Subject: Small tracked robot chassis for teaching and hobby use

Hello,

We supply robotics clubs and schools, and need a small tank-style tracked chassis that users can build their own robots on. We expect to make 2,000 a year. It is a middle-priced product, so cost matters, but it has to survive daily lessons.

It must carry 5 kg on a flat top with at least 120 x 170 mm free of obstructions. It has to fit a storage tray 300 x 300 mm and 130 mm high, and weigh no more than 1.6 kg ready to run. With full payload we want 0.25 m/s on the level, a 1 in 5 ramp, and turning on the spot. It should cross door thresholds 25 mm high and keep 15 mm clear under the body. It works on floors, carpet and dry paths, in dust and changing humidity, but not in rain.

The supply is 7.4 V from the protected 18650 cells our schools already charge (18.4 mm diameter, 68 mm long, 2.6 Ah), changed without tools. Running power is 20 W, and it should last a 40-minute lesson of hard driving. A jammed track must not burn anything out, and one switch, reachable from outside, must stop both tracks.

Users will fit a standard servo (body 40.5 x 20 mm, ear holes 48 x 10 mm apart) and a 9 g micro servo (body 23 x 12.2 mm, ear holes 28.5 mm apart) in the top. We also need Wi-Fi control, a measure of how far each track has run, and two headlamps.

We are a small sheet-metal shop. We can pay for one plastic mould; any other special tooling has to be small. Assembly is by hand at benches, with simple jigs.

Regards,
Product manager

---

**What 5 kg asks of the tracks**

I allow 1.4 kg for the chassis, so the loaded weight is 6.4 x 9.81 = 63 N. Track drag is unknown; I assume a tenth of the weight, 6 N. The 1 in 5 ramp adds 63 x 0.196 = 12 N, so the two tracks must pull about 18.5 N together.

Turning on the spot drags the tracks sideways. With the weight spread evenly over 160 mm, 216 mm between track centres and friction of 0.6, each track needs 0.6 x 63 x 160 / (4 x 216) = 7 N, or 10 N with its 3 N of drag.

There is no suspension, so a ridge can put all the weight on one wheel each side: 31 N per wheel with the payload centred. That sizes the axles and side plates.

**Where the driven wheel goes**

A sprocket on the ground would put wheel loads on a small gearmotor's output shaft. A sprocket at the raised front would get more wrap, but its motor would lie ahead of the deck and take the knocks. I put it high between the two, 49.5 mm above the road wheel axles. The motors then lie in line under the deck, 68 mm long each, with 15 mm between their ends in the 151 mm body.

The price is a wrap of only about 32 degrees. Four road wheels 47.2 mm across carry each side, and a raised idler leads. The track slopes up at the front to 36 mm above the floor before it rounds the idler, so a 25 mm threshold meets the sloping run first.

The deck top is at 113 mm, 8 mm above the track's highest point, so a wide payload can overhang the tracks.

**Motor against ramp**

The sprocket has 20 teeth at 7.7 mm pitch, which lays 154 mm a turn on a pitch radius of 24.6 mm. The ramp needs 9.25 N x 0.0246 m = 0.23 N m per side. A 25 mm gearmotor with 75:1 reduction is rated at 0.29 N m. Half the reduction would double the speed but give about 0.15 N m, too little.

Its free speed is 150 rpm at 9 V, or 123 rpm at 7.4 V. Drag with full payload takes off about 12 rpm, leaving 0.28 m/s.

On full cells it stalls at 0.87 N m, a pull of 35 N. Taken midway between the sprocket discs, 25 mm from the bush, that bends the 4 mm shaft to about 35 x 24 / 5.2 = 160 MPa where its flat begins. The stall torque adds 870 / 12.6 = 69 MPa of shear, which makes about 200 MPa in all. Whether the shaft stands that in repeated jams isn't shown: the motor's maker must give its yield strength and the bush's permitted load before release. Jams will also wear the bush.

**A track that can be shortened**

A one-piece belt needs a large mould and cannot be shortened. Small links need one small mould, and 312,000 a year justify it. So the single mould goes to a PA6 link, 78 to a side, hinged on 1.2 mm stainless pins.

Wheel rims run on two of the four turning knuckles. The sprocket's two discs drive two of the five knuckles that hold the pin. Two guide horns run between the wheel discs with 0.35 and 0.45 mm of side clearance.

Nylon swells and the hinges wear, so the last axle sits in a slot with 7 mm of travel. Taking out one link moves that wheel about 4 mm, so the slot always spans a link.

With so little wrap, the tooth flanks must be steep. When two knuckles share the wrap, the taut run pulls about 7 degrees inward, and friction of 0.2 holds another 11. I lean the flanks 16 degrees.

**A frame from flat sheet**

A moulded tub would need a second mould. Steel sheet of the same thickness would add about 0.6 kg to a 0.3 kg frame and break the mass limit. I use 2 mm 5052 aluminium: a deck with a lamp flange bent down, and two side plates with tabs bent under it, joined by eight M3 screws. Laser cutting needs no tooling for the many openings, and suits 2,000 sets.

With 5 kg at its middle, each side carries 24.5 N at the wheels, 104 mm from the centreline, and only the deck ties the sides together. It keeps about 124 mm of section between the openings, so its stress is 24.5 x 104 / (124 x 2² / 6) = 31 MPa.

Each side plate hangs from its tabs, whose screws lie 36 mm inboard of the wheels' middle. At 31 N the tabs see 31 x 36 / (80 x 2² / 6) = 21 MPa across the screw holes. Deck and plate together let the wheels tilt by an estimated 1 to 2 degrees. A cross-brace below would reduce that but add a part across the open underside, so I leave it out unless the tilt proves to throw the track.

**Ten wheels without a wheel mould**

Solid turned aluminium wheels, grooved for the guide horns, would weigh about 0.7 kg for ten. Each wheel is instead two stamped discs on three bought pillars, with two shielded 4 x 7 mm flanged bearings. At 40,000 discs a year a small die pays.

A through-axle at the last wheels would tie the two tracks' tension together, so those need stub axles, and the same stub axle then serves all ten wheels. It is turned from stainless hexagon bar whose foot takes a 10 mm spanner. At the root of the 4 mm journal the stress is 31 x 11 / 6.2 = 55 MPa.

The sprockets use laser-cut discs, as there are only 8,000. A turned 6061 coupling joins each pair to its motor shaft.

**Supply, stop and leads**

Two cells in series sit in a bought holder under the deck, open downward, so they change by hand. Both motors at 1.2 A plus 0.3 A for the electronics draw 2.7 A, or 20 W. At 2.6 Ah that lasts about 58 minutes.

A 10 A rocker in the battery lead faces the rear and cuts both drives. Each motor also has a resettable fuse that holds 1.5 A and opens on a stall.

The driver board, 80 x 58 mm, carries the bridges, the regulator and the Wi-Fi controller on the left plate. Motor power leads are soldered to the terminals, because the encoder plug carries only 2 A and a stalled motor draws 4.2 A. The four lamp leads are tied to the left motor. No lead crosses a moving joint.

**Building and servicing**

1. Lamps go into the deck.
2. Each side is built on its plate: motor, wheels, then sprocket. The left also takes the switch bracket and board spacers.
3. The left side is screwed to the deck and takes the driver board and switch while the other side is still open. The right side and the cell holder follow.
4. Each track is pinned flat in a jig, wrapped round and closed with one pin. The last wheel is drawn back until the track is just taut.
5. The cells go in last.

Screws into metal get thread locker. Once its track is opened, a wheel comes off with one screw from inside the plate.

**Check against the brief**

- Tray 300 x 300 x 130 mm: met. Width 260, height 116, length 268, or 274 with the last wheel fully back.
- Mass 1.6 kg: to be weighed with the brakes asked for below. The estimate without them is 1.4 kg, which leaves them 0.2 kg.
- Payload 5 kg: met on stress. The deck's worst case is a centred payload, 31 MPa. All 63 N on one wheel and one tab gives 63 x 36 / (40 x 2² / 6) = 85 MPa in the plate and 63 x 11 / 6.2 = 112 MPa in the axle. 5052-H32 yields at 160 MPa, 303 at about 205. Wheel tilt and side loads in turns are to be tested.
- Free top 120 x 170 mm: met; the deck is 150 x 194 and the screw heads lie outside that area.
- Speed 0.25 m/s: 0.28 calculated; to be tested, as drag is assumed.
- Ramp 1 in 5: 18.5 N needed, 23.6 N rated; to be tested for the same reason.
- Turning on the spot: 10 N needed per track at friction 0.6, 11.8 N rated; to be tested. On grippy carpet near 1.0 full payload asks about 15 N, or 15 x 0.0246 = 0.37 N m. That is above the rating, but about half the 0.87 x 7.4 / 8.4 = 0.77 N m at which the motor stalls on 7.4 V, so the chassis still turns at about half its free speed, and a full turn of 3.14 x 216 = 680 mm takes about 4 s. Each motor then draws about 1.2 + 3 x 0.08 / 0.58 = 1.6 A, where its fuse holds 1.5 A and trips at 3 A. In turn after turn the motor fuses may open: they must give way to a type that holds 1.6 A when warm and still trips on a stall, which is then to be tested.
- Threshold 25 mm: going forward the geometry allows it; grip is to be tested. In reverse the last wheel meets it almost square, so that is doubtful and also to be tested. Question to the buyer: is it enough that the chassis turns round and crosses forwards? If not, the last wheel must be raised as well, and the sprocket and deck with it, within the 14 mm left in the tray's height, or the 16-degree flanks lose their hold for want of wrap. Only three wheels a side then stand on the floor, so tipping on the ramp is to be tested.
- Ground clearance 15 mm: met, 18.4.
- 7.4 V, 20 W, 40 minutes: to be measured with the brakes, as rated load alone fills the 20 W. The ramp takes about 2 x 1.2 x 0.23 / 0.29 + 0.3 = 2.2 A, or 16 W, which leaves the brakes nearly 4 W, and 20 W still lasts 58 minutes. A turn on grippy carpet takes (2 x 1.6 + 0.3) x 7.4 = 26 W for some seconds, which misses the 20 W: the controller must slow such turns, unless the buyer, still to be asked, allows short peaks. The drive rail's fuse, which holds 3.3 A, must then also give way to one that holds 3.5 A when warm.
- Cells changed without tools, both servos, distance measurement and lamps: met. The cells snap by hand into bays for 18.4 x 68 mm cells; the servo openings are 41 x 21 and 25 x 12.6 mm, with screw slots at 48 x 10 and 28.5 mm; each encoder's motor turns once per 154 / 75 = 2.1 mm of track; two lamps are fitted.
- Wi-Fi: the controller has it, but its range from inside the metal body is to be tested; if it is short, the aerial must move outside.
- Stop switch: missed on the ramp. It cuts both drives, but there is no brake, and the slope pulls 12 N against an assumed drag of 6 N, so a loaded chassis could run down onto someone. Whether friction in the gearboxes holds it is to be tested, but is not to be relied on: before release each motor's rear shaft needs a small brake that springs shut when the current is cut, placed above the motor because the 15 mm between the two is too short. Twice the slope's 12 / 2 x 0.0246 = 0.15 N m at the sprocket, so that a rolling chassis stops too, is only 0.3 / 75 = 0.004 N m on that shaft; the fit beside the encoder and the drive from the shaft up to the brake are to be worked out. The model still lacks these brakes, and its last wheel is not raised. Jammed track: fused; trip time is to be tested.
- Daily lessons, dust and changing humidity: to be tested; if grit gets into the bearings, they need rubber seals.
- One mould: met, only the track link needs one. Cost: not costed; parts and bench work are to be priced before release.

The weak spots are the short sprocket wrap, the overhung motor shaft, the side plates' tilt, and bearings with only shields against grit. If the track jumps teeth at a stall, the sprocket must sit higher for more wrap.

design.py (build123d, millimetres) builds the pieces and their assembly, and ends with product, the parts list, where each made piece names the folder of its shop programs. Its other words: bodies: what moves as one, the first standing still; joins: how the copies of a body hold; joints: a tree, each at 0 in the pose drawn; couples: gears, screws, belts and cables; rolls: how it runs on the floor; cables: drawn only; order: each copy with the way it comes from, and how far; show: about six seconds of the product at work; along: threaded on before the wire is fixed; carries: the load of its use; yearly: how many are made in a year; spec: the ratings, loads, sizes and flows of such a product; drives: what moves each axis; tools: tool points with their payload; tolerances: datums, sizes and fits that matter, by piece. Part 1 of 2:

FILE: design.py
"""Tracked robot chassis: a deck on two side plates, two gearmotors with raised sprockets, ten free wheels, two link tracks."""

from math import acos, asin, atan2, cos, degrees, dist, pi, radians, sin, tan

from build123d import *


# ---------------------------------------------------------------- frame
SHEET = 2
BEND_R = 2
DECK_W, DECK_L, DECK_R = 150, 194, 9
DECK_RISE = 85  # deck top above the road wheel axles
FLANGE_W, FLANGE_H, FLANGE_R = 104, 32, 10
LAMP_X, LAMP_DROP, LAMP_HOLE = 29, 17, 12.2
M2_HOLE, M3_HOLE, M4_HOLE = 2.4, 3.4, 4.3
SINK_D = {2: 3.8, 3: 5.5}  # ISO 7046 heads

DECK_SCREW_X, DECK_SCREW_Y = 67.7, (32, 62)
HOLDER_Y, HOLDER_SCREW_GAP = 51.5, 19
HOLDER_SCREWS = [(0, HOLDER_Y + s * HOLDER_SCREW_GAP / 2) for s in (-1, 1)]
# Holes and slots that the deck repeats in all four quarters, on both sides, or once
QUARTER_HOLES = [(65, 87), (DECK_SCREW_X, 10), (63, 38.7), (63, 54.7), (49, 38.7), (49, 54.7), (44, 32), (44, 61.5)]
SIDE_HOLES = {14: [(43.6, 0)], 7.6: [(36.5, -47), (31, -70.5)], 3.8: [(41, -16), (41, -77.5), (7, 56)], 3: [(3.5, 34.7), (10.5, 34.7), (17.5, 34.7), (10.5, 27.7), (10.5, 41.7)]}
SINGLE_HOLES = {14: [(0, 74)], 3.8: [(0, HOLDER_Y), (0, 26.2)],
                3: [(-26, -15.6), (-21, -15.6), (21, -15.6), (-26, -62.5), (-21, -62.5), (21, -62.5),
                    (-19, -22.2), (-19, -49.4), (24, -22.2), (24, -30), (24, -36.8), (24, -57.7), (11.2, -38.2)]}
QUARTER_HOLE_D = 3.8
END_SLOT, CORNER_SLOT = (0, 87.3, 83.5, 4), (58, 80, 19, 3)  # x, y, length, width
SIDE_SLOTS, CROSS_SLOT = [(58, 0, 22.5, 3), (33.2, 31.6, 22.5, 3)], (0, -45.5, 30, 3)
SERVO_Y, SERVO_L, SERVO_W, SERVO_SCREWS, SERVO_SCREW_GAP = 8, 41, 21, 48, 10  # standard servo: body 40.5 x 20, ear holes 48 x 10
MICRO_Y, MICRO_L, MICRO_W, MICRO_SCREWS = -74.8, 25, 12.6, 28.5  # 9 g micro servo: body 23 x 12.2
SERVO_NOTCH, MICRO_NOTCH = 3.4, 2.6

# Side plate: y along the chassis, z above the road wheel axles
PLATE_X = 75.5  # inner face
TAB_Y0, TAB_Y1, TAB_W = 23, 70, 14
PLATE_BOTTOM, PLATE_TOP = -10, 78.5
FIRST_WHEEL_Y, WHEEL_STEP = -59.5, 54
IDLER = (-110.5, 32)
SPROCKET = (-30.5, 49.5)
TENSION_SLOT = (103, 11)  # middle, length
NOSE_R, NOSE_ROOT_Z, TAIL_TIP_Y, TAIL_R, TAIL_ROOT_Z, BLEND_R = 7.5, 53.5, 117, 9, 26, 6
LOUVRE_Y, LOUVRE_STEP, LOUVRE_Z, LOUVRE_L, LOUVRE_W, LOUVRE_LEAN = (-75.5, -27, 26.5), 8, 22.7, 15, 2.5, 14
GRID_Y, GRID_Z, GRID_STEP, GRID_ROW, GRID_COUNT, GRID_HOLE = 16, 57.3, 7.8, 8, 6, 3.2
GRID_CORNERS = [(GRID_Y + i * GRID_STEP * (GRID_COUNT - 1) / 2, GRID_Z + j * GRID_ROW / 2) for i in (-1, 1) for j in (-1, 1)]

# ---------------------------------------------------------------- wheels
WHEEL_D, WHEEL_PILLAR_L = 47.2, 17
WHEEL_PILLAR_R, WHEEL_WINDOW, INDEX_R, INDEX_D = 8.5, (11.5, 18.5), 17, 2.5
WINDOW_ANGLE, WINDOW_R = 62, 1
PILLAR_AF, PILLAR_THREAD, PILLAR_HOLE = 5, 7.5, 3.2
WHEEL_W = WHEEL_PILLAR_L + 2 * SHEET
BEARING_BORE, BEARING_D, BEARING_W, BEARING_FLANGE_D, BEARING_FLANGE_W, BEARING_RING_D = 4, 7, 2.5, 8.2, 0.6, 4.8  # MF74ZZ
BEARING_SEAT = 6.99  # N7, a light press
AXLE_L, AXLE_D, AXLE_COLLAR_D, AXLE_COLLAR_L, AXLE_PLAY, JOURNAL_D = 38, 6, 4.7, 0.5, 0.35, 3.99
FOOT_AF, FOOT_CORNER, FOOT_L, FOOT_BREAK = 10, 6, 2, 0.4  # the axle's hexagon foot takes a 10 mm spanner and bridges the tension slot
WASHER_D, WASHER_T = 5, 0.3  # captive on the M2 screw
SLOT_WASHER_D, SLOT_WASHER_T = 9, 0.8  # captive on the M4 screw in the tension slot
AXLE_M4_DEPTH, AXLE_M2_DEPTH = 8, 6
JOURNAL_L = WHEEL_W + 2 * BEARING_FLANGE_W + AXLE_PLAY
WHEEL_X = PLATE_X + SHEET + AXLE_L - JOURNAL_L + BEARING_FLANGE_W  # inner face of a free wheel

TEETH, SPROCKET_D, SPROCKET_PHASE = 20, 53, 90  # phase: a knuckle's seat at the top
SPROCKET_X, SPROCKET_PILLAR_L = 88.3, 26  # inner face; gap between the discs
SPROCKET_PILLAR_R, SPROCKET_WINDOW = 10.5, (13, 19.5)
SEAT_PLAY, FLANK_LEAN, TOOTH_TIP_R = 0.15, 16, 1.2  # up to 18 degrees from the seat's radius, the track's pull keeps a knuckle seated however slack the other run is
COUPLING_D, SET_SCREW_Z = 10, (3.5, 7.5)
COUPLING_FLAT, COUPLING_PLAY, SHOULDER_GAP, COUPLING_BORE_DEPTH, COUPLING_M4_DEPTH, SET_SCREW_L = 3.8, 0.1, 0.3, 12.5, 11, 4
LEAD_IN, POINT = 0.3, 20  # chamfers; slope of a 140 degree drill point

# ---------------------------------------------------------------- track
LINKS, PITCH, TRACK_W, TRACK_X = 78, 7.7, 43, 86.5  # TRACK_X: inner edge
KNUCKLE_R, KNUCKLE_GAP, WEB_T, WEB_GAP = 1.8, 0.24, 1.2, 0.55
LANES = (0, 5.5, 10, 14.5, 19, 24, 28.7, 33.5, 38.5, TRACK_W)  # five snug knuckles, four free ones between them
GROUSER_H, GROUSER_W, GROUSER_T, GROUSER_NOTCH, GROUSER_RAMP = 3, 2.2, 1, 0.4, 3.5
RIB_W, RIB_H = 0.9, 1.5
RIB_FLARES = ((1.3, 1.7), (1.7, 1.7), (1.7, 0), (0, 1.7))  # each free knuckle's two ribs; none leans into a tooth's way
HORN_X, HORN_H, HORN_T, HORN_TIP, HORN_DRAFT = (10.6, 24.6), 5, 2.2, 1.4, 4
PIN_D, PIN_L, PIN_HEAD_D, PIN_HEAD_H, SNUG_D, FREE_D = 1.2, 42.5, 2, 0.6, 1.25, 1.4
FREE_Y = PITCH - (FREE_D - PIN_D) / 2  # the free holes lie short by their play, so that the taut track has the sprocket's pitch
KNURL_D, KNURL_L = 1.35, 3  # the band under the pin's head, which bites into the outermost knuckle
KNURL_LIMITS, SNUG_LIMITS = [-0.02, 0.02], [-0.04, 0.03]  # the knurl bites in the widest bore, and the shank passes the narrowest
PITCH_R = PITCH / 2 / sin(pi / TEETH)
AXLE_Z = WHEEL_D / 2 + KNUCKLE_R + GROUSER_H
DECK_Z = AXLE_Z + DECK_RISE

# ---------------------------------------------------------------- 25 mm gearmotor (z along the shaft, from the mounting face)
GEARBOX_D, GEARBOX_L, MOTOR_D, MOTOR_L, CAP_D, CAP_L = 25, 23, 24.4, 31, 26, 14
SHAFT_D, SHAFT_L, SHAFT_FLAT, SHAFT_FLAT_L, BOSS_D, BOSS_L, MOTOR_SCREW_R = 4, 14.5, 3.5, 11, 7, 2.5, 8.5
FRONT_PLATE, REAR_PLATE, CASE_WALL, TIE_SCREW_R = 5, 3, 0.6, 9.5
MODULE, GEAR_PIN_D, GEAR_PIN_R, GEAR_FACE, CLUSTER_L, CLUSTER_PLAY = 0.35, 1.5, 5.9, 1.6, 4.8, 0.1
MOTOR_TEETH, CLUSTERS, OUTPUT_TEETH = 12, ((22, 12), (20, 10), (22, 10), (22, 10), (22, 10)), 23  # 74.8 : 1
ROTOR_SHAFT_D, ROTOR_D, ROTOR_L, ENCODER_D, MAGNET_D = 2, 16, 15, 23, 12
MOTOR_END = -GEARBOX_L - MOTOR_L
ENCODER_Z, ENCODER_T = MOTOR_END - 2.5, 1.2
SOCKET_W, SOCKET_H, SOCKET_REACH, SOCKET_PITCH = 14, 5, 15, 2  # JST PH, six ways: four carry the encoder's leads, two stay empty
TERMINAL_X, TERMINAL_W, LEAD_NOTCH = 8.5, 2, 2.4  # the power leads are soldered to the terminals and leave through the cap's rim
SEAM_W, SEAM_DEPTH, TIE_HEAD_D, CRIMP_W, BRUSH_END_L = 0.3, 0.2, 4, 2, 2
RING_T = 0.4  # the output shaft's retaining ring
RING_Z = BOSS_L + CLUSTER_PLAY
COUPLING_NECK = SPROCKET_X - PLATE_X - RING_Z - RING_T  # pushed home against the ring, the sprocket is in line with its track
COUPLING_L = COUPLING_NECK + SHEET + SPROCKET_PILLAR_L

# ---------------------------------------------------------------- lamps, supply and driver board
LAMP_THREAD, LAMP_BODY_L, LAMP_RIM_D, LAMP_NOSE_L, LED_D, LAMP_NUT_AF, LAMP_NUT_H = 12, 14, 14, 8.5, 8, 15, 2.5
CELL_D, CELL_L, CELL_GAP = 18.4, 68, 19.6  # 18650 with its protection board
HOLDER_L, HOLDER_W, HOLDER_H, HOLDER_WALL, HOLDER_FLOOR, HOLDER_RECESS_D, SPRING_L = 76, 41, 20, 2, 4, 6.5, 3.5
CRADLE_H, MOUTH_W, LIP_H, LIP_LEAD, LIP_END, LIP_SLIT = 3, 17.4, 3, 1.5, 26, 1  # each bay's two lips close 0.5 over its cell
STRAP_W, STRAP_T, RIVET_D, RIVET_HEAD_H, SPRING_WIRE, SPRING_TURNS = 6, 0.4, 2.4, 0.4, 0.7, 3
CELL_ROOM = HOLDER_L - 2 * HOLDER_WALL
BOARD_L, BOARD_W, BOARD_T, BOARD_Y, BOARD_Z, BOARD_R, BOARD_HOLE, SPACER_L = 80, 58, 1.6, 26, 44, 2, 3.2, 8
# Keyed connectors: ways, pitch, body length, depth and height with the plug in, the body's offset from the pins
VH2, PH4, PH2 = (2, 3.96, 7.9, 8.5, 16.5, -0.55), (4, 2, 9.9, 4.5, 8, -0.55), (2, 2, 5.9, 4.5, 8, -0.55)
XT30 = (2, 5, 10.2, 5.2, 18, 0)  # the battery's plug, which fits no other socket
PIN_HOLES = {VH2: 1.7, XT30: 1.8}
BATTERY_SOCKET, MOTOR_SOCKETS = (32, -23), [(-16.5, -23), (5.5, -23)]  # middles of the pin rows
ENCODER_SOCKETS, LAMP_SOCKETS = [(-11.5, 13), (0, 13)], [(-35.5, -22), (-35.5, -14)]
BOARD_FEET = [(-3.2, -24.5), (18, -24.5)]  # spacers that rest on the side plate and take the push of the plugs
BOARD_HOLES = [(y - BOARD_Y, z - BOARD_Z) for y, z in GRID_CORNERS] + BOARD_FEET
BOARD_FOOT_L = SHEET + SPACER_L
BOARD_X = -PLATE_X + BOARD_FOOT_L
# The main switch faces the rear, just inside the deck's edge, on a bracket under the board's spacers
BRACKET_FRONT, BRACKET_REAR, BRACKET_W, BRACKET_H, BRACKET_R, SWITCH_X = -9, 91, 36, 22, 3, 21.5
SWITCH_BODY, SWITCH_BEZEL, SWITCH_ROCKER, SWITCH_PLAY = (19, 12.7, 11), (21, 15, 2), (16.6, 10, 3), 0.2  # KCD1 rocker, cut-out 19.2 x 12.9
SWITCH_CUTOUT = [side + SWITCH_PLAY for side in SWITCH_BODY[:2]]
SWITCH_TAB, SWITCH_TAB_GAP, SWITCH_BARB = (0.8, 4.8, 6), 7, 0.6
TIE_X, TIE_W, TIE_T, TIED_STEP = -38, 2.5, 1, 1.1  # the tie that holds the four lamp leads under the left motor

SIDES = {"left": -1, "right": 1}
STAND = (Align.CENTER, Align.CENTER, Align.MIN)
HANG = (Align.CENTER, Align.CENTER, Align.MAX)


def polar(r, angle):
    return (r * cos(radians(angle)), r * sin(radians(angle)))


def both_sides(points):
    return [(s * x, y) for x, y in points for s in (-1, 1)]


def quarters(points):
    return [(x, s * y) for x, y in both_sides(points) for s in (-1, 1)]


# ================================================================ frame
def deck_openings():
    """Every hole, slot and servo opening in the deck's top."""
    with BuildSketch() as openings:
        with Locations(quarters([(DECK_SCREW_X, y) for y in DECK_SCREW_Y])):
            Circle(M3_HOLE / 2)
        with Locations(quarters(QUARTER_HOLES)):
            Circle(QUARTER_HOLE_D / 2)
        for d, points in [*((d, both_sides(p)) for d, p in SIDE_HOLES.items()), *SINGLE_HOLES.items()]:
            with Locations(points):
                Circle(d / 2)
        with Locations(HOLDER_SCREWS):
            Circle(2 / 2)
        with Locations((0, END_SLOT[1]), (0, -END_SLOT[1])):
            SlotOverall(*END_SLOT[2:])
        for x, y in quarters([CORNER_SLOT[:2]]):
            with Locations((x, y)):
                SlotOverall(*CORNER_SLOT[2:], rotation=-45 if x * y > 0 else 45)
        for x, y, length, width in SIDE_SLOTS:
            with Locations(both_sides([(x, y)])):
                SlotOverall(length, width, rotation=90)
        with Locations(CROSS_SLOT[:2]):
            SlotOverall(*CROSS_SLOT[2:])
        with Locations((0, SERVO_Y)):
            Rectangle(SERVO_L, SERVO_W)
            with GridLocations(0, SERVO_SCREW_GAP, 1, 2):
                SlotCenterToCenter(SERVO_SCREWS, SERVO_NOTCH)
        with Locations((0, MICRO_Y)):
            Rectangle(MICRO_L, MICRO_W)
            SlotCenterToCenter(MICRO_SCREWS, MICRO_NOTCH)
    return openings.sketch


def make_deck():
    """Top face on z = 0, lamp flange bent down at -y."""
    flange_face = -DECK_L / 2 - BEND_R
    with BuildPart() as deck:
        with BuildSketch():
            RectangleRounded(DECK_W, DECK_L, DECK_R)
            add(deck_openings(), mode=Mode.SUBTRACT)
        extrude(amount=-SHEET)
        with BuildSketch(Plane.YZ) as bend:
            with Locations((-DECK_L / 2, -SHEET - BEND_R)):
                Circle(BEND_R + SHEET)
                Circle(BEND_R, mode=Mode.SUBTRACT)
                Rectangle(BEND_R + SHEET, BEND_R + SHEET, align=(Align.MAX, Align.MIN), mode=Mode.INTERSECT)
        extrude(amount=FLANGE_W / 2, both=True)
        with BuildSketch(Plane.XZ.offset(-flange_face)) as flange:
            with Locations((0, -SHEET - BEND_R)):
                Rectangle(FLANGE_W, FLANGE_H - SHEET - BEND_R, align=(Align.CENTER, Align.MAX))
            fillet(flange.vertices().group_by(Axis.Y)[0], FLANGE_R)
            with Locations(both_sides([(LAMP_X, -LAMP_DROP)])):
                Circle(LAMP_HOLE / 2, mode=Mode.SUBTRACT)
        extrude(amount=SHEET)
    return deck.part


ROAD_WHEELS = [(FIRST_WHEEL_Y + k * WHEEL_STEP, 0) for k in range(3)]
TAB_BEND_Z = DECK_RISE - 2 * SHEET - BEND_R  # where the tabs' bend begins


def tangent_point(point, centre, r, turn):
    """Where a line from the point touches the circle."""
    way = degrees(atan2(point[1] - centre[1], point[0] - centre[0]) + turn * acos(r / dist(point, centre)))
    return (centre[0] + polar(r, way)[0], centre[1] + polar(r, way)[1])


def side_plate_face():
    """The side plate's flat face, up to the tabs' bend."""
    chin, brow = (-TAB_Y1 + 2, PLATE_BOTTOM), (-TAB_Y1, NOSE_ROOT_Z + 1.5)
    tail, tail_root = (TAIL_TIP_Y - TAIL_R, PLATE_BOTTOM + TAIL_R + 2), (TAB_Y1, TAIL_ROOT_Z)
    heel = (TAIL_TIP_Y, PLATE_BOTTOM)
    with BuildSketch() as face:
        with BuildLine():
            Polyline(tangent_point(chin, IDLER, NOSE_R, -1), chin, heel, (TAIL_TIP_Y, tail[1]))
            RadiusArc((TAIL_TIP_Y, tail[1]), tangent_point(tail_root, tail, TAIL_R, -1), -TAIL_R)
            Polyline(tangent_point(tail_root, tail, TAIL_R, -1), tail_root,
                     (TAB_Y1, TAB_BEND_Z), (TAB_Y0, TAB_BEND_Z), (TAB_Y0, PLATE_TOP), (-TAB_Y0, PLATE_TOP), (-TAB_Y0, TAB_BEND_Z), (-TAB_Y1, TAB_BEND_Z),
                     brow, tangent_point(brow, IDLER, NOSE_R, 1))
            RadiusArc(tangent_point(brow, IDLER, NOSE_R, 1), tangent_point(chin, IDLER, NOSE_R, -1), -NOSE_R)
        make_face()
        for corner, r in ((chin, TAIL_R), (heel, TAIL_R), (tail_root, 2 * BLEND_R), (brow, BLEND_R)):
            fillet(face.vertices().sort_by_distance((*corner, 0))[0], r)
        with Locations(IDLER, *ROAD_WHEELS):
            Circle(M4_HOLE / 2, mode=Mode.SUBTRACT)
        with Locations((TENSION_SLOT[0], 0)):
            SlotOverall(TENSION_SLOT[1], M4_HOLE, mode=Mode.SUBTRACT)
        with Locations(SPROCKET):  # 25 mm gearmotor face: boss 7, two M3 at 17
            Circle(BOSS_D / 2 + 0.15, mode=Mode.SUBTRACT)
            with GridLocations(2 * MOTOR_SCREW_R, 0, 2, 1):
                Circle(M3_HOLE / 2, mode=Mode.SUBTRACT)
        with Locations([(y, LOUVRE_Z) for y in LOUVRE_Y]), GridLocations(LOUVRE_STEP, 0, 3, 1):
            SlotOverall(LOUVRE_L, LOUVRE_W, rotation=90 + LOUVRE_LEAN, mode=Mode.SUBTRACT)
        with Locations((GRID_Y, GRID_Z)), GridLocations(GRID_STEP, GRID_ROW, GRID_COUNT, 2):
            Circle(GRID_HOLE / 2, mode=Mode.SUBTRACT)
    return face.sketch


def make_right_side_plate():
    """Inner face on x = 0, road wheel axles on z = 0, tabs toward -x."""
    with BuildPart() as plate:
        with BuildSketch(Plane.YZ):
            add(side_plate_face())
        extrude(amount=SHEET)
        with BuildSketch(Plane.XZ.offset(TAB_Y0), Plane.XZ.offset(-TAB_Y1)):
            with Locations((-BEND_R, TAB_BEND_Z)):
                Circle(BEND_R + SHEET)
                Circle(BEND_R, mode=Mode.SUBTRACT)
                Rectangle(BEND_R + SHEET, BEND_R + SHEET, align=Align.MIN, mode=Mode.INTERSECT)
            with Locations((-BEND_R, TAB_BEND_Z + BEND_R)):
                Rectangle(TAB_W - SHEET - BEND_R, SHEET, align=(Align.MAX, Align.MIN))
        extrude(amount=TAB_Y1 - TAB_Y0)
        with Locations([(DECK_SCREW_X - PLATE_X, s * y, DECK_RISE - SHEET) for y in DECK_SCREW_Y for s in (-1, 1)]):
            Hole(M3_HOLE / 2, SHEET)
    return plate.part


def make_left_side_plate():
    with BuildPart() as plate:
        add(mirror(make_right_side_plate(), Plane.YZ, mode=Mode.PRIVATE))
        with Locations([Pos(-SHEET, y, z) * Rot(0, -90, 0) for y, z in GRID_CORNERS]):  # the board's screws lie flush
            CounterSinkHole(GRID_HOLE / 2, SINK_D[3] / 2, SHEET, 90)
    return plate.part


def bracket_holes():
    """The side plate's grid of holes."""
    with BuildSketch() as grid:
        with Locations((GRID_Y, 0)), GridLocations(GRID_STEP, GRID_ROW, GRID_COUNT, 2):
            Circle(M3_HOLE / 2)
    return grid.sketch


def make_switch_bracket():
    """Lies against the left side plate on x = 0, middle of the grid on z = 0; its rear end is bent toward +x."""
    outside = BEND_R + SHEET
    with BuildPart() as bracket:
        with BuildSketch(Plane.YZ) as leg:
            with Locations((BRACKET_FRONT, 0)):
                Rectangle(BRACKET_REAR - outside - BRACKET_FRONT, BRACKET_H, align=(Align.MIN, Align.CENTER))
            fillet(leg.vertices().group_by(Axis.X)[0], BRACKET_R)
            add(bracket_holes(), mode=Mode.SUBTRACT)
        extrude(amount=SHEET)
        with BuildSketch(), Locations((outside, BRACKET_REAR - outside)):
            Circle(outside)
            Circle(BEND_R, mode=Mode.SUBTRACT)
            Rectangle(outside, outside, align=(Align.MAX, Align.MIN), mode=Mode.INTERSECT)
        extrude(amount=BRACKET_H / 2, both=True)
        with BuildSketch(Plane.XZ.offset(-BRACKET_REAR)) as panel:
            with Locations((outside, 0)):
                Rectangle(BRACKET_W - outside, BRACKET_H, align=(Align.MIN, Align.CENTER))
            fillet(panel.vertices().group_by(Axis.X)[-1], BRACKET_R)
            with Locations((SWITCH_X, 0)):
                Rectangle(*SWITCH_CUTOUT, mode=Mode.SUBTRACT)
        extrude(amount=SHEET)
    return bracket.part


# ================================================================ wheels
def disc_openings(pillar_r, window):
    """Three pillar holes, three windows between them, and the index hole that lines up a pair of discs."""
    with BuildSketch() as one:
        Circle(window[1])
        Circle(window[0], mode=Mode.SUBTRACT)
        Polygon((0, 0), polar(2 * window[1], -WINDOW_ANGLE / 2), polar(2 * window[1], WINDOW_ANGLE / 2), align=None, mode=Mode.INTERSECT)
        fillet(one.vertices(), WINDOW_R)
    with BuildSketch() as openings:
        with PolarLocations(0, 3, start_angle=60):
            add(one.sketch)
        with PolarLocations(pillar_r, 3):
            Circle(PILLAR_HOLE / 2)
        with Locations((INDEX_R, 0)):
            Circle(INDEX_D / 2)
    return openings.sketch


def make_wheel_disc():
    with BuildPart() as disc:
        with BuildSketch():
            Circle(WHEEL_D / 2)
            add(disc_openings(WHEEL_PILLAR_R, WHEEL_WINDOW), mode=Mode.SUBTRACT)
            Circle(BEARING_SEAT / 2, mode=Mode.SUBTRACT)  # reamed seat of an MF74 bearing
        extrude(amount=SHEET)
    return disc.part


def sprocket_outline():
    """Round seats for the track's knuckles, the first on +x, and steep flanks up to rounded tips."""
    seat_r = KNUCKLE_R + SEAT_PLAY
    foot = Vector(polar(seat_r, 90 + FLANK_LEAN))
    mouth = foot + Vector(polar(2 * seat_r, FLANK_LEAN))
    with BuildSketch() as gap:
        with BuildLine():
            ThreePointArc(foot, (-seat_r, 0), (foot.X, -foot.Y))
            Polyline(foot, mouth, (mouth.X, -mouth.Y), (foot.X, -foot.Y))
        make_face()
    with BuildSketch() as outline:
        Circle(SPROCKET_D / 2)
        with PolarLocations(PITCH_R, TEETH):
            add(gap.sketch, mode=Mode.SUBTRACT)
        fillet([v for v in outline.vertices() if Vector(v).length > PITCH_R], TOOTH_TIP_R)
    return outline.sketch


def make_outer_sprocket_disc():
    with BuildPart() as disc:
        with BuildSketch():
            add(sprocket_outline())
            add(disc_openings(SPROCKET_PILLAR_R, SPROCKET_WINDOW), mode=Mode.SUBTRACT)
            Circle(M4_HOLE / 2, mode=Mode.SUBTRACT)
        extrude(amount=SHEET)
    return disc.part


def make_inner_sprocket_disc():
    with BuildSketch() as bore:
        Circle(COUPLING_D / 2 + COUPLING_PLAY)
        with Locations((-COUPLING_FLAT - COUPLING_PLAY, 0)):  # keyed on the coupling's flat
            Rectangle(COUPLING_D, COUPLING_D, align=(Align.MAX, Align.CENTER), mode=Mode.SUBTRACT)
    with BuildPart() as disc:
        with BuildSketch():
            add(sprocket_outline())
            add(disc_openings(SPROCKET_PILLAR_R, SPROCKET_WINDOW), mode=Mode.SUBTRACT)
            add(bore.sketch, mode=Mode.SUBTRACT)
        extrude(amount=SHEET)
    return disc.part


def tapped_hole(d, pitch, depth):
    """Half section of a blind tapped hole from z = 0 up: thread, tap drill and point."""
    core, drilled = (d - pitch) / 2, depth + 3 * pitch
    return [(d / 2, 0), (d / 2, depth), (core, depth), (core, drilled), (0, drilled + core * tan(radians(POINT)))]


def make_stub_axle():
    """Root face on z = 0."""
    collar, journal = AXLE_L - JOURNAL_L - AXLE_COLLAR_L, AXLE_L - JOURNAL_L
    with BuildPart() as axle:
        with BuildSketch(Plane.XZ):
            Polygon(*tapped_hole(4, 0.7, AXLE_M4_DEPTH)[::-1],
                    (FOOT_AF / 2, 0), (FOOT_CORNER, FOOT_BREAK), (FOOT_CORNER, FOOT_L), (AXLE_D / 2, FOOT_L),
                    (AXLE_D / 2, collar - LEAD_IN), (AXLE_D / 2 - LEAD_IN, collar),
                    (AXLE_COLLAR_D / 2, collar), (AXLE_COLLAR_D / 2, journal),  # the collar meets the inner ring only
                    (JOURNAL_D / 2, journal), (JOURNAL_D / 2, AXLE_L - LEAD_IN), (JOURNAL_D / 2 - LEAD_IN, AXLE_L),
                    *((r, AXLE_L - z) for r, z in tapped_hole(2, 0.4, AXLE_M2_DEPTH)), align=None)
        revolve(axis=Axis.Z)
        with BuildSketch():
            RegularPolygon(FOOT_AF / 2, 6, major_radius=False)
        extrude(amount=AXLE_L, mode=Mode.INTERSECT)
    return axle.part


def make_coupling():
    """Motor end on z = 0; flat and set screws toward -x."""
    r, bore, pilot, drilled = COUPLING_D / 2, SHAFT_D / 2, SHAFT_D / 2 - 0.1, COUPLING_BORE_DEPTH + 1
    with BuildPart() as coupling:
        with BuildSketch(Plane.XZ):
            Polygon((0, drilled + pilot * tan(radians(POINT))), (pilot, drilled), (pilot, COUPLING_BORE_DEPTH),
                    (bore, COUPLING_BORE_DEPTH), (bore, LEAD_IN), (bore + LEAD_IN, 0),  # H7 for the gearmotor's 4 mm shaft
                    (r - LEAD_IN, 0), (r, LEAD_IN), (r, COUPLING_L - LEAD_IN), (r - LEAD_IN, COUPLING_L),
                    *((x, COUPLING_L - z) for x, z in tapped_hole(4, 0.7, COUPLING_M4_DEPTH)), align=None)
        revolve(axis=Axis.Z)
        with Locations((-COUPLING_FLAT, 0, COUPLING_NECK - SHOULDER_GAP)):
            Box(r, COUPLING_D, COUPLING_L, align=(Align.MAX, Align.CENTER, Align.MIN), mode=Mode.SUBTRACT)
        with Locations([Pos(0, 0, z) * Rot(0, -90, 0) for z in SET_SCREW_Z]):
            Cylinder(3 / 2, r, align=STAND, mode=Mode.SUBTRACT)  # M3
    return coupling.part


# ================================================================ track
def lanes(first):
    """The knuckles' x ranges: 0 gives the five that carry the pin, 1 the four that turn on the next link's."""
    return [(a + KNUCKLE_GAP / 2 * (a > 0), b - KNUCKLE_GAP / 2 * (b < TRACK_W)) for a, b in zip(LANES[first::2], LANES[first + 1::2])]


def grouser_section(top):
    """The drafted cross bar under the snug knuckles, from the ground up to z = top."""
    half = KNUCKLE_R + (KNUCKLE_R - GROUSER_W / 2) * top / GROUSER_H
    return [(-GROUSER_W / 2, -GROUSER_H), (GROUSER_W / 2, -GROUSER_H), (half, top), (-half, top)]


WEB_NEAR, WEB_FAR = KNUCKLE_R + WEB_GAP, PITCH - KNUCKLE_R - WEB_GAP


def rib_outline(edge, inward, flare):
    """A tread rib, from a snug knuckle to the edge of a free one."""
    root = edge - inward * flare
    outer = [*([(root, 0)] if flare else []), (root, WEB_NEAR), (edge, WEB_FAR), (edge, PITCH)]
    return [*((x + inward * RIB_W, y) for x, y in outer), *outer[::-1]][::inward]


def make_track_link():
    """x from the track's inner edge, y from its own pin to the next, z toward the wheels."""
    snug, free = lanes(0), lanes(1)
    with BuildPart() as link:
        with BuildSketch() as ribs:
            for (a, b), (left, right) in zip(free, RIB_FLARES):
                Polygon(*rib_outline(a, 1, left), align=None)
                Polygon(*rib_outline(b, -1, right), align=None)
        extrude(amount=-RIB_H)
        with BuildSketch():  # the web, open where the sprocket's teeth enter
            add(ribs.sketch)
            for (a, b), (left, right) in zip(free, RIB_FLARES):
                Polygon((a - left, WEB_NEAR), (b + right, WEB_NEAR), (b, WEB_FAR), (b, PITCH), (a, PITCH), (a, WEB_FAR), align=None)
            for a, b in snug[1:3]:
                Polygon((a, 0), (b, 0), (b, WEB_NEAR), (b + KNUCKLE_GAP, WEB_FAR), (a - KNUCKLE_GAP, WEB_FAR), (a, WEB_NEAR), align=None)
        extrude(amount=WEB_T)
        for a, b in snug:
            with BuildSketch(Plane.YZ.offset(a)):
                with BuildLine():
                    corners = grouser_section(0)
                    Polyline(corners[3], *corners[:3])
                    ThreePointArc(corners[2], (0, KNUCKLE_R), corners[3])
                make_face()
            extrude(amount=b - a)
        for a, b in free:
            with BuildSketch(Plane.YZ.offset(a)):
                with Locations((PITCH, 0)):
                    Circle(KNUCKLE_R)
            extrude(amount=b - a)
        with BuildSketch(Plane.YZ):
            Polygon(*grouser_section(GROUSER_T - GROUSER_H), align=None)
        extrude(amount=TRACK_W)
        with BuildSketch(Plane.XZ):  # the bar's ramped ends and its notches
            Polygon((0, -GROUSER_H), (GROUSER_RAMP, -GROUSER_H), (0, -KNUCKLE_R), align=None)
            Polygon((TRACK_W - GROUSER_RAMP, -GROUSER_H), (TRACK_W, -GROUSER_H), (TRACK_W, -KNUCKLE_R), align=None)
            for a, b in snug[1:4]:
                with Locations(((a + b) / 2, -GROUSER_H + GROUSER_NOTCH / 2)):
                    Trapezoid(b - a - RIB_W, GROUSER_NOTCH, 45)
        extrude(amount=KNUCKLE_R, both=True, mode=Mode.SUBTRACT)
        for x in HORN_X:  # guide horns, which run between the wheel discs
            with BuildSketch(Plane.XY.offset(WEB_T)), Locations((x, PITCH / 2)):
                Rectangle(HORN_T, WEB_FAR - WEB_NEAR)
            with BuildSketch(Plane.XY.offset(WEB_T + HORN_H)), Locations((x, PITCH / 2)):
                Rectangle(HORN_T - 2 * HORN_H * tan(radians(HORN_DRAFT)), HORN_TIP)
            loft(ruled=True)
        with BuildSketch(Plane.YZ):
            Circle(SNUG_D / 2)
            with Locations((FREE_Y, 0)):
                Circle(FREE_D / 2)
        extrude(amount=TRACK_W, mode=Mode.SUBTRACT)
    return link.part


def make_track_pin():
    """Underside of the head on z = 0. The knurl is drawn as a plain band at its crests"""
    with BuildPart() as pin:
        Cylinder(PIN_D / 2, PIN_L, align=HANG)
        chamfer(pin.edges().sort_by(Axis.Z)[0], PIN_D / 6)
        Cylinder(KNURL_D / 2, KNURL_L, align=HANG)
        with Locations((0, 0, -KNURL_L)):
            Cone(PIN_D / 2, KNURL_D / 2, LEAD_IN, align=HANG)
        Cylinder(PIN_HEAD_D / 2, PIN_HEAD_H, align=STAND)
        fillet(pin.edges().sort_by(Axis.Z)[-1], PIN_HEAD_H / 3)
    return pin.part


def track_pins(rear_y):
    """(y, z) of one pin more than the track has, a pitch apart on the taut loop, from the top of the sprocket toward the lamps."""
    wrap_r = WHEEL_D / 2 + KNUCKLE_R
    wheels = [(SPROCKET, PITCH_R), (IDLER, wrap_r), (ROAD_WHEELS[0], wrap_r), ((rear_y, 0), wrap_r)]
    leaves = [atan2(b[1] - a[1], b[0] - a[0]) - acos((r - q) / dist(a, b)) for (a, r), (b, q) in zip(wheels, wheels[1:] + wheels[:1])]

    def along(s):
        k, angle = 0, pi / 2
        while True:
            (centre, r), (following, q), leave = wheels[k], wheels[(k + 1) % 4], leaves[k]
            arc, run = r * ((leave - angle) % (2 * pi)), (dist(centre, following) ** 2 - (r - q) ** 2) ** 0.5
            if s <= arc + run:
                angle, past = angle + min(s, arc) / r, max(s - arc, 0)
                return (centre[0] + r * cos(angle) - past * sin(angle), centre[1] + r * sin(angle) + past * cos(angle))
            s, k, angle = s - arc - run, (k + 1) % 4, leave

    pins, s = [along(0)], 0
    for _ in range(LINKS):
        s += PITCH
        for _ in range(5):
            s += PITCH - dist(pins[-1], along(s))
        pins.append(along(s))
    return pins


def tensioned():
    """Where the last road wheel stands in its slot when the loop closes."""
    y = TENSION_SLOT[0]
    for _ in range(8):
        y += (SPROCKET[0] - track_pins(y)[-1][0]) / 2
    return y


REAR_WHEEL = (tensioned(), 0)
FREE_WHEELS = {"idler": IDLER, **{f"wheel {k + 1}": at for k, at in enumerate([*ROAD_WHEELS, REAR_WHEEL])}}


# ================================================================ bought parts
def make_bearing_outer_ring():
    """MF74ZZ with its shields; the flange's seat is z = 0, the body points to -z."""
    with BuildPart() as ring:
        Cylinder(BEARING_D / 2, BEARING_W - BEARING_FLANGE_W, align=HANG)
        Cylinder(BEARING_FLANGE_D / 2, BEARING_FLANGE_W, align=STAND)
        Hole(BEARING_RING_D / 2 + 0.05)
        with Locations((0, 0, BEARING_FLANGE_W)):
            Hole(BEARING_D / 2 - 0.4, 0.15)
    return ring.part


def make_bearing_inner_ring():
    with BuildPart() as ring:
        with Locations((0, 0, BEARING_FLANGE_W)):
            Cylinder(BEARING_RING_D / 2, BEARING_W, align=HANG)
        Hole(BEARING_BORE / 2)
    return ring.part


def cap_screw(d, length):
    """ISO 4762."""
    head_d, key = {2: (3.8, 1.5), 3: (5.5, 2.5), 4: (7, 3)}[d]
    with BuildPart() as screw:
        Cylinder(d / 2, length, align=HANG)
        chamfer(screw.edges().sort_by(Axis.Z)[0], 0.12 * d)
        Cylinder(head_d / 2, d, align=STAND)
        chamfer(screw.edges().sort_by(Axis.Z)[-1], 0.09 * d)
        with BuildSketch(Plane.XY.offset(d)):
            RegularPolygon(key / 2, 6, major_radius=False)
        extrude(amount=-0.55 * d, mode=Mode.SUBTRACT)
    return screw.part


def washer_screw(d, length, washer_d, washer_t):
    """ISO 4762 with a captive washer, whose underside is z = 0."""
    with BuildPart() as screw:
        with Locations((0, 0, washer_t)):
            add(cap_screw(d, length))
        Cylinder(washer_d / 2, washer_t, align=STAND)
    return screw.part


def countersunk_screw(d, length):
    """ISO 7046; the top of the head is z = 0."""
    with BuildPart() as screw:
        Cylinder(d / 2, length, align=HANG)
        Cone(d / 2, SINK_D[d] / 2, (SINK_D[d] - d) / 2, align=HANG)
        with BuildSketch():
            Rectangle(0.8 * d, 0.22 * d)
            Rectangle(0.22 * d, 0.8 * d)
        extrude(amount=-0.45 * d, mode=Mode.SUBTRACT)
    return screw.part


def make_set_screw():
    """ISO 4026 M3x4."""
    with BuildPart() as screw:
        Cylinder(3 / 2, SET_SCREW_L, align=HANG)
        chamfer(screw.edges().sort_by(Axis.Z)[0], 0.5)
        with BuildSketch():
            RegularPolygon(1.5 / 2, 6, major_radius=False)
        extrude(amount=-1.5, mode=Mode.SUBTRACT)
    return screw.part


def hexagon(af, height, bore):
    """A nut or spacer, standing on z = 0."""
    with BuildPart() as nut:
        Cylinder(af * 0.58, height, align=STAND)
        chamfer(nut.edges().filter_by(GeomType.CIRCLE), af * 0.08)
        with BuildSketch():
            RegularPolygon(af / 2, 6, major_radius=False)
            Circle(bore / 2, mode=Mode.SUBTRACT)
        extrude(amount=height, mode=Mode.INTERSECT)
    return nut.part


def pillar(length):
    """Hexagon standoff, tapped M3 at both ends."""
    with BuildPart() as bar:
        add(hexagon(PILLAR_AF, length, 2.5))
        with Locations(Pos(0, 0, length), Rot(180, 0, 0)):
            CounterSinkHole(3 / 2, 3 / 2 + LEAD_IN / 2, PILLAR_THREAD, 90)
    return bar.part


def make_lamp_holder():
    """Chromed holder for an 8 mm LED; the rim's seat is z = 0, the thread points to -z."""
    with BuildPart() as holder:
        with BuildSketch(Plane.XZ):
            Polygon((0, -LAMP_BODY_L), (LAMP_THREAD / 2, -LAMP_BODY_L), (LAMP_THREAD / 2, 0), (LAMP_RIM_D / 2, 0), (LAMP_RIM_D / 2, 1.5), (LAMP_RIM_D / 2 - 0.8, 2),
                    (LAMP_RIM_D / 2 - 1.5, LAMP_NOSE_L), (LAMP_RIM_D / 2 - 2, LAMP_NOSE_L), (LED_D / 2, 1), (LED_D / 2, -4), (0, -4), align=None)
        revolve(axis=Axis.Z)
    return holder.part


def make_lamp_led():
    with BuildPart() as led:
        with Locations((0, 0, -4)):
            Cylinder(LED_D / 2, LAMP_NOSE_L + 4, align=STAND)
        fillet(led.edges().sort_by(Axis.Z)[-1], LED_D / 2 - 0.1)
    return led.part


CELL_Z = HOLDER_FLOOR + CELL_D / 2


def make_cell_holder():
    """Tray for two 18650 cells, back on z = 0. Each cell snaps in between a lip on the outer wall and one on the divider."""
    cradle, lip, top = HOLDER_FLOOR + CRADLE_H, CELL_Z + LIP_H, CELL_Z + LIP_H + LIP_LEAD
    side = [(CELL_D / 2, cradle), (CELL_D / 2, CELL_Z), (MOUTH_W / 2, lip), (CELL_D / 2 + LEAD_IN, top)]
    with BuildPart() as holder:
        Box(HOLDER_L, HOLDER_W, HOLDER_H, align=STAND)
        fillet(holder.edges().filter_by(Axis.Z), 1.5)
        with BuildSketch(Plane.YZ):
            with Locations((0, CELL_Z)), GridLocations(CELL_GAP, 0, 2, 1):
                Circle(CELL_D / 2)
            with GridLocations(CELL_GAP, 0, 2, 1):  # the walls stand free above the cradles, and have a lead-in above the lips
                Polygon(*side, *((-y, z) for y, z in side[::-1]), align=None)
            with Locations((0, top)):
                Rectangle(HOLDER_W, HOLDER_H, align=(Align.CENTER, Align.MIN))
        extrude(amount=CELL_ROOM / 2, both=True, mode=Mode.SUBTRACT)
        with Locations((0, 0, cradle)), GridLocations(2 * LIP_END + LIP_SLIT, 0, 2, 1):  # slits free the lips from the end walls
            Box(LIP_SLIT, HOLDER_W, HOLDER_H, align=STAND, mode=Mode.SUBTRACT)
        with Locations((0, 0, CELL_Z)), GridLocations(CELL_ROOM / 2 + LIP_END, CELL_GAP, 2, 2):
            Box(CELL_ROOM / 2 - LIP_END, CELL_D, HOLDER_H, align=STAND, mode=Mode.SUBTRACT)
        with BuildSketch(Plane.XZ.offset(HOLDER_W / 2), Plane.XZ.offset(-HOLDER_W / 2)), Locations((0, CELL_Z + 2)):  # finger scoops
            SlotOverall(HOLDER_L / 3, 10)
        extrude(amount=CELL_D / 2, both=True, mode=Mode.SUBTRACT)
        with Locations((0, 0, HOLDER_WALL)), GridLocations(0, HOLDER_SCREW_GAP, 1, 2):  # the screws lie in recesses, clear of the cells
            CounterSinkHole(M2_HOLE / 2, SINK_D[2] / 2, HOLDER_WALL, 90)
            Cylinder(HOLDER_RECESS_D / 2, CELL_Z, align=STAND, mode=Mode.SUBTRACT)
        with BuildSketch(Plane.YZ), Locations((0, CELL_Z)), GridLocations(CELL_GAP, 0, 2, 1):
            Circle(RIVET_D / 2)
        extrude(amount=HOLDER_L, both=True, mode=Mode.SUBTRACT)
        add(make_cell_strap(), mode=Mode.SUBTRACT)
    return holder.part


def make_cell_strap():
    """Joins the two cells in series."""
    with BuildPart() as strap:
        with BuildSketch(Plane.YZ.offset(CELL_ROOM / 2)), Locations((0, CELL_Z)):
            SlotCenterToCenter(CELL_GAP, STRAP_W)
            with GridLocations(CELL_GAP, 0, 2, 1):
                Circle(RIVET_D / 2, mode=Mode.SUBTRACT)
        extrude(amount=STRAP_T)
    return strap.part


def riveted_plate(r, thickness):
    """A terminal on z = 0, riveted through the holder's end wall."""
    with BuildPart() as terminal:
        Cylinder(r, thickness, align=STAND)
        Cylinder(RIVET_D / 2, HOLDER_WALL, align=HANG)
        with Locations((0, 0, -HOLDER_WALL)):
            Cylinder(RIVET_D, RIVET_HEAD_H, align=HANG)
    return terminal.part


def make_cell_spring():
    """Conical contact spring as fitted, with half a flat turn at its tip; it is 9 long when free."""
    turn = 360 * SPRING_TURNS
    with BuildPart() as spring:
        with BuildLine() as coil:
            Spline([(*polar(5 - 3 * a / turn, a), 0.1 + SPRING_WIRE / 2 + (SPRING_L - SPRING_WIRE - 0.1) * min(a / (turn - 180), 1)) for a in range(0, turn + 1, 30)])
        with BuildSketch(Plane(coil.line @ 0, z_dir=coil.line % 0)):
            Circle(SPRING_WIRE / 2)
        sweep(is_frenet=True)
        add(riveted_plate(5.6, SPRING_WIRE / 3))
    return spring.part


def make_cell_contact():
    return riveted_plate(4, CELL_ROOM - SPRING_L - CELL_L)


def make_cell():
    with BuildPart() as cell:
        Cylinder(CELL_D / 2, CELL_L - 1.2, align=STAND)
        chamfer(cell.edges().filter_by(GeomType.CIRCLE), 0.4)
        Cylinder(3.3, CELL_L, align=STAND)
    return cell.part


def make_main_switch():
    """Body with bezel, two barbs and two tabs; the panel's face is z = 0."""
    end = SWITCH_BODY[0] / 2
    with BuildPart() as switch:
        Box(*SWITCH_BEZEL, align=STAND)
        chamfer(switch.edges().group_by(Axis.Z)[-1], LEAD_IN)
        Box(*SWITCH_ROCKER, align=STAND, mode=Mode.SUBTRACT)
        Box(*SWITCH_BODY, align=HANG)
        with BuildSketch(Plane.XZ):
            Polygon((end, -SHEET), (end, -SWITCH_BODY[2] + 1), (end + SWITCH_BARB, -SHEET), align=None)
            mirror(about=Plane.YZ)
        extrude(amount=SWITCH_BODY[1] / 4, both=True)
        with Locations((0, 0, -SWITCH_BODY[2])), GridLocations(SWITCH_TAB_GAP, 0, 2, 1):
            Box(*SWITCH_TAB, align=HANG)
    return switch.part


def make_switch_rocker():
    """Switched on."""
    half, low = SWITCH_ROCKER[0] / 2, SWITCH_BEZEL[2] + LEAD_IN
    with BuildPart() as rocker:
        with BuildSketch(Plane.XZ):
            with BuildLine():
                Polyline((-half, low), (-half, 0), (half, 0), (half, SWITCH_BEZEL[2] + SWITCH_ROCKER[2]))
                RadiusArc((-half, low), (half, SWITCH_BEZEL[2] + SWITCH_ROCKER[2]), -2 * SWITCH_ROCKER[0])
            make_face()
        extrude(amount=SWITCH_ROCKER[1] / 2, both=True)
    return rocker.part


# ---------------------------------------------------------------- gearmotor
GEAR_FLOOR = REAR_PLATE - GEARBOX_L
GEAR_PIN_ANGLE = degrees(asin(MODULE * (CLUSTERS[0][1] + CLUSTERS[1][0]) / 4 / GEAR_PIN_R))
GEAR_PINS = [polar(GEAR_PIN_R, s * GEAR_PIN_ANGLE) for s in (1, -1)]
CLUSTER_Z = [GEAR_FLOOR + CLUSTER_PLAY + k * (CLUSTER_L + CLUSTER_PLAY) / 2 for k in range(len(CLUSTERS))]


def gear_outline(teeth):
    """Spur teeth with straight flanks, the first on +x"""
    r = MODULE * teeth / 2
    flank = [(r - 1.25 * MODULE, 0.62 * MODULE), (r, 0.62 * MODULE), (r + 0.9 * MODULE, 0.2 * MODULE)]
    tooth = [(x, -half) for x, half in flank] + flank[::-1]
    return [polar(x, k * 360 / teeth + degrees(half / x)) for k in range(teeth) for x, half in tooth]


def make_gearbox():
    """Front plate, cover and rear plate, with the gear pins and the two tie screws."""
    with BuildPart() as box:
        Cylinder(GEARBOX_D / 2, GEARBOX_L, align=HANG)
        chamfer(box.edges().filter_by(GeomType.CIRCLE), LEAD_IN)
        with Locations((0, 0, -FRONT_PLATE)):
            Cylinder(GEARBOX_D / 2 - CASE_WALL, -GEAR_FLOOR - FRONT_PLATE, align=HANG, mode=Mode.SUBTRACT)
        with BuildSketch(Plane.XY.offset(-FRONT_PLATE), Plane.XY.offset(GEAR_FLOOR - SEAM_W)):  # the cover's two seams
            Circle(GEARBOX_D / 2)
            Circle(GEARBOX_D / 2 - SEAM_DEPTH, mode=Mode.SUBTRACT)
        extrude(amount=SEAM_W, mode=Mode.SUBTRACT)
        with BuildSketch(), GridLocations(0, 2 * TIE_SCREW_R, 1, 2):  # the tie screws' cross heads, sunk into the face
            Circle(TIE_HEAD_D / 2 + SEAM_W)
            Circle(TIE_HEAD_D / 2, mode=Mode.SUBTRACT)
            Rectangle(TIE_HEAD_D / 2, 2 * SEAM_W)
            Rectangle(2 * SEAM_W, TIE_HEAD_D / 2)
        extrude(amount=-TIE_HEAD_D / 4, mode=Mode.SUBTRACT)
        with BuildSketch(Plane.XY.offset(GEAR_FLOOR)):
            with Locations(GEAR_PINS):
                Circle(GEAR_PIN_D / 2)
            with GridLocations(0, 2 * TIE_SCREW_R, 1, 2):
                Circle(1.25)
        extrude(amount=-GEAR_FLOOR - FRONT_PLATE)
        with Locations((*GEAR_PINS[1], GEAR_FLOOR)):
            Cylinder(1.1, CLUSTER_Z[1] - CLUSTER_PLAY - GEAR_FLOOR, align=STAND)
        with Locations((*GEAR_PINS[1], -FRONT_PLATE)):
            Cylinder(1.1, -FRONT_PLATE - CLUSTER_Z[3] - CLUSTER_L - CLUSTER_PLAY, align=HANG)
        Cylinder(BOSS_D / 2, GEARBOX_L, align=HANG, mode=Mode.SUBTRACT)
        with GridLocations(2 * MOTOR_SCREW_R, 0, 2, 1):
            Cylinder(3 / 2, FRONT_PLATE, align=HANG, mode=Mode.SUBTRACT)
    return box.part


def make_output_bush():
    with BuildPart() as bush:
        with Locations((0, 0, BOSS_L)):
            Cylinder(BOSS_D / 2, BOSS_L + FRONT_PLATE, align=HANG)
        chamfer(bush.edges().sort_by(Axis.Z)[-1], LEAD_IN)
        Hole(SHAFT_D / 2 + 0.01)
    return bush.part


def make_output_shaft():
    """D shaft with the last gear and its retaining ring; the flat faces -x."""
    gear_top = -FRONT_PLATE - CLUSTER_PLAY
    with BuildPart() as shaft:
        with Locations((0, 0, SHAFT_L)):
            Cylinder(SHAFT_D / 2 - 0.01, SHAFT_L - gear_top, align=HANG)
        chamfer(shaft.edges().sort_by(Axis.Z)[-1], LEAD_IN)
        with Locations((SHAFT_D / 2 - SHAFT_FLAT, 0, SHAFT_L)):
            Box(SHAFT_D, SHAFT_D, SHAFT_FLAT_L, align=(Align.MAX, Align.CENTER, Align.MAX), mode=Mode.SUBTRACT)
        with Locations((0, 0, RING_Z)):
            Cylinder(SHAFT_D / 2 + 0.8, RING_T, align=STAND)
        with BuildSketch(Plane.XY.offset(gear_top)):
            Polygon(*gear_outline(OUTPUT_TEETH), align=None)
        extrude(amount=-CLUSTER_L / 2)
    return shaft.part


def cluster_gear(wheel, pinion):
    with BuildPart() as gear:
        for teeth, height in ((wheel, GEAR_FACE), (pinion, CLUSTER_L)):
            with BuildSketch():
                Polygon(*gear_outline(teeth), align=None)
            extrude(amount=height)
        Hole(GEAR_PIN_D / 2 + 0.02)
    return gear.part


def make_motor_can():
    """Size 370 can with its two magnets, sleeve bearings and brush end."""
    with BuildPart() as can:
        with Locations((0, 0, -GEARBOX_L)):
            Cylinder(MOTOR_D / 2, MOTOR_L, align=HANG)
            fillet(can.edges().sort_by(Axis.Z)[-1], 0.8)
            Cylinder(BOSS_D / 2, 2, align=STAND)
        with Locations((0, 0, -GEARBOX_L - 1)):
            Cylinder(MOTOR_D / 2 - 0.8, MOTOR_L - 3, align=HANG, mode=Mode.SUBTRACT)
        with BuildSketch(Plane.XY.offset(-GEARBOX_L - 4)):
            Circle(MOTOR_D / 2 - 0.4)
            Circle(ROTOR_D / 2 + 0.4, mode=Mode.SUBTRACT)
            Rectangle(MOTOR_D, 7, mode=Mode.SUBTRACT)
        extrude(amount=-ROTOR_L - 2)
        with BuildSketch(Plane.XY.offset(MOTOR_END + BRUSH_END_L)):  # the brush end's seam
            Circle(MOTOR_D / 2)
            Circle(MOTOR_D / 2 - SEAM_DEPTH, mode=Mode.SUBTRACT)
        extrude(amount=-SEAM_W, mode=Mode.SUBTRACT)
        with Locations((0, 0, -GEARBOX_L - 1.5 * CRIMP_W), (0, 0, MOTOR_END + BRUSH_END_L + CRIMP_W)), PolarLocations(MOTOR_D / 2, 4, 45):  # crimps at both ends
            Box(4 * SEAM_DEPTH, CRIMP_W, CRIMP_W, mode=Mode.SUBTRACT)
        with BuildSketch(Plane.XY.offset(MOTOR_END)), GridLocations(2 * TERMINAL_X, 0, 2, 1):  # terminals
            Rectangle(0.5, TERMINAL_W)
        extrude(amount=ENCODER_Z - MOTOR_END)
        Hole(ROTOR_SHAFT_D / 2 + 0.02, -MOTOR_END)
    return can.part


def make_armature():
    """Shaft, pinion, three wound poles and commutator."""
    core = -GEARBOX_L - 5
    with BuildPart() as armature:
        with BuildSketch(Plane.XY.offset(GEAR_FLOOR - 0.9)):
            Polygon(*gear_outline(MOTOR_TEETH), align=None)
        extrude(amount=3)
        with Locations((0, 0, GEAR_FLOOR)):
            Cylinder(ROTOR_SHAFT_D / 2, GEAR_FLOOR - ENCODER_Z + 7, align=HANG)
        with BuildSketch(Plane.XY.offset(core)):
            Circle(ROTOR_D / 2)
            with PolarLocations(ROTOR_D / 2, 3):
                Rectangle(5, 2, mode=Mode.SUBTRACT)
        extrude(amount=-ROTOR_L)
        with Locations((0, 0, core + 2.5)):
            Cylinder(ROTOR_D / 2 - 3, ROTOR_L + 5, align=HANG)
        with Locations((0, 0, -GEARBOX_L - 1.1)):
            Cylinder(2.2, MOTOR_L - 3.2, align=HANG)
    return armature.part


def make_encoder_magnet():
    with BuildPart() as magnet:
        with Locations((0, 0, ENCODER_Z - 4)):
            Cylinder(MAGNET_D / 2, 3, align=HANG)
            Hole(ROTOR_SHAFT_D / 2, 3)
    return magnet.part

def make_encoder_board():
    """Round board with two Hall sensors."""
    with BuildPart() as board:
        with BuildSketch(Plane.XY.offset(ENCODER_Z)):
            Circle(ENCODER_D / 2)
            Circle(ROTOR_SHAFT_D, mode=Mode.SUBTRACT)
        extrude(amount=-ENCODER_T)
        with BuildSketch(Plane.XY.offset(ENCODER_Z - ENCODER_T)), PolarLocations(MAGNET_D / 2 + 1.5, 2, 45, 180):
            Rectangle(1.5, 4)
        extrude(amount=-5.5)
    return board.part


def make_encoder_socket():
    with BuildPart() as socket:
        with Locations((0, -SOCKET_REACH, ENCODER_Z - ENCODER_T)):
            Box(SOCKET_W, SOCKET_REACH - MAGNET_D / 2 - 1, SOCKET_H, align=(Align.CENTER, Align.MIN, Align.MAX))
    return socket.part


def make_encoder_cap():
    with BuildPart() as cap:
        with Locations((0, 0, MOTOR_END)):
            Cylinder(CAP_D / 2, CAP_L, align=HANG)
            fillet(cap.edges().sort_by(Axis.Z)[0], 1)
            Cylinder(ENCODER_D / 2, CAP_L - 1.5, align=HANG, mode=Mode.SUBTRACT)
        with Locations((0, 0, ENCODER_Z - 1)):
            Box(SOCKET_W + 0.4, CAP_D, SOCKET_H + 0.4, align=(Align.CENTER, Align.MAX, Align.MAX), mode=Mode.SUBTRACT)
        with Locations((0, 0, MOTOR_END)), GridLocations(2 * TERMINAL_X, 0, 2, 1):  # notches for the power leads
            Box(LEAD_NOTCH, CAP_D, LEAD_NOTCH, align=(Align.CENTER, Align.MAX, Align.MAX), mode=Mode.SUBTRACT)
    return cap.part


def gear_phases():
    """Angles of motor pinion, clusters and output gear, worked out from the output back, at which each tooth stands in a gap."""
    centres = [(0, 0), *(GEAR_PINS[k % 2] for k in range(len(CLUSTERS))), (0, 0)]
    pinions, wheels = [MOTOR_TEETH, *(p for _, p in CLUSTERS)], [*(w for w, _ in CLUSTERS), OUTPUT_TEETH]
    phases = [SPROCKET_PHASE]
    for k in reversed(range(len(pinions))):
        line = degrees(atan2(centres[k][1] - centres[k + 1][1], centres[k][0] - centres[k + 1][0]))
        phases.insert(0, (line + 180 + ((line - phases[0]) * wheels[k] + 180) / pinions[k]) % 360)
    return phases


def make_cable_tie():
    """As drawn tight round the motor can, with the leads toward -y."""
    r, half = MOTOR_D / 2, 2 * TIED_STEP
    with BuildSketch() as bundle:
        Circle(r)
        corners = [(s * half, -r - TIED_STEP) for s in (-1, 1)]
        Polygon(tangent_point(corners[0], (0, 0), r, -1), *corners, tangent_point(corners[1], (0, 0), r, 1), align=None)
    with BuildPart() as tie:
        with BuildSketch():
            add(bundle.sketch)
            offset(amount=TIE_T)
            add(bundle.sketch, mode=Mode.SUBTRACT)
        extrude(amount=TIE_W / 2, both=True)
        with Locations((r + TIE_T / 2, 0, 0)):  # the head
            Box(3.5, 4.5, TIE_W + 2, align=(Align.MIN, Align.CENTER, Align.CENTER))
    return tie.part


def make_driver_board():
    with BuildPart() as board:
        with BuildSketch():
            RectangleRounded(BOARD_L, BOARD_W, BOARD_R)
            with Locations(BOARD_HOLES):
                Circle(BOARD_HOLE / 2, mode=Mode.SUBTRACT)
            for kind, places in ((XT30, [BATTERY_SOCKET]), (VH2, MOTOR_SOCKETS)):
                with Locations(places), GridLocations(kind[1], 0, kind[0], 1):
                    Circle(PIN_HOLES[kind] / 2, mode=Mode.SUBTRACT)
        extrude(amount=BOARD_T)
    return board.part


def connector(kind):
    """A socket with its plug in, standing on the board."""
    ways, pitch, length, depth, height, offset = kind
    with BuildPart() as pair:
        with Locations((0, offset, 0)):
            Box(length, depth, 0.7 * height, align=STAND)
            Box(length - 1, depth - 1, height, align=STAND)
        with Locations((0, offset - depth / 2, height)):  # the key
            Box(pitch, 1, 0.3 * height, align=(Align.CENTER, Align.MIN, Align.MAX))
    return pair.part


# ================================================================ places
def outboard(s, x, at, turn=0):
    """A frame at (y, z) of a side plate, x from the middle, whose z points away from the chassis on side s."""
    return Location(Plane((s * x, at[0], AXLE_Z + at[1]), x_dir=(0, s, 0), z_dir=(s, 0, 0))) * Rot(0, 0, turn)


FLIP = Rot(180, 0, 0)
WHEEL_TURNS = (25, 80, 200, 310, 140)
WHEELS = [outboard(s, WHEEL_X, at, turn) for s in SIDES.values() for at, turn in zip(FREE_WHEELS.values(), WHEEL_TURNS)]
AXLES = [outboard(s, PLATE_X + SHEET, at) for s in SIDES.values() for at in FREE_WHEELS.values()]
SPROCKETS = [outboard(s, SPROCKET_X, SPROCKET, SPROCKET_PHASE) for s in SIDES.values()]
MOTORS = [outboard(s, PLATE_X, SPROCKET) for s in SIDES.values()]
LAMPS = [Pos(s * LAMP_X, -DECK_L / 2 - BEND_R - SHEET, DECK_Z - LAMP_DROP) * Rot(90, 0, 0) for s in SIDES.values()]
HOLDER = Pos(0, HOLDER_Y, DECK_Z - SHEET) * FLIP
CELLS = [HOLDER * Pos(s * CELL_ROOM / 2, s * CELL_GAP / 2, CELL_Z) * Rot(0, -s * 90, 0) for s in (-1, 1)]
BOARD = Location(Plane((BOARD_X, BOARD_Y, AXLE_Z + BOARD_Z), x_dir=(0, 1, 0), z_dir=(1, 0, 0)))
BRACKET = Pos(-PLATE_X, 0, AXLE_Z + GRID_Z)
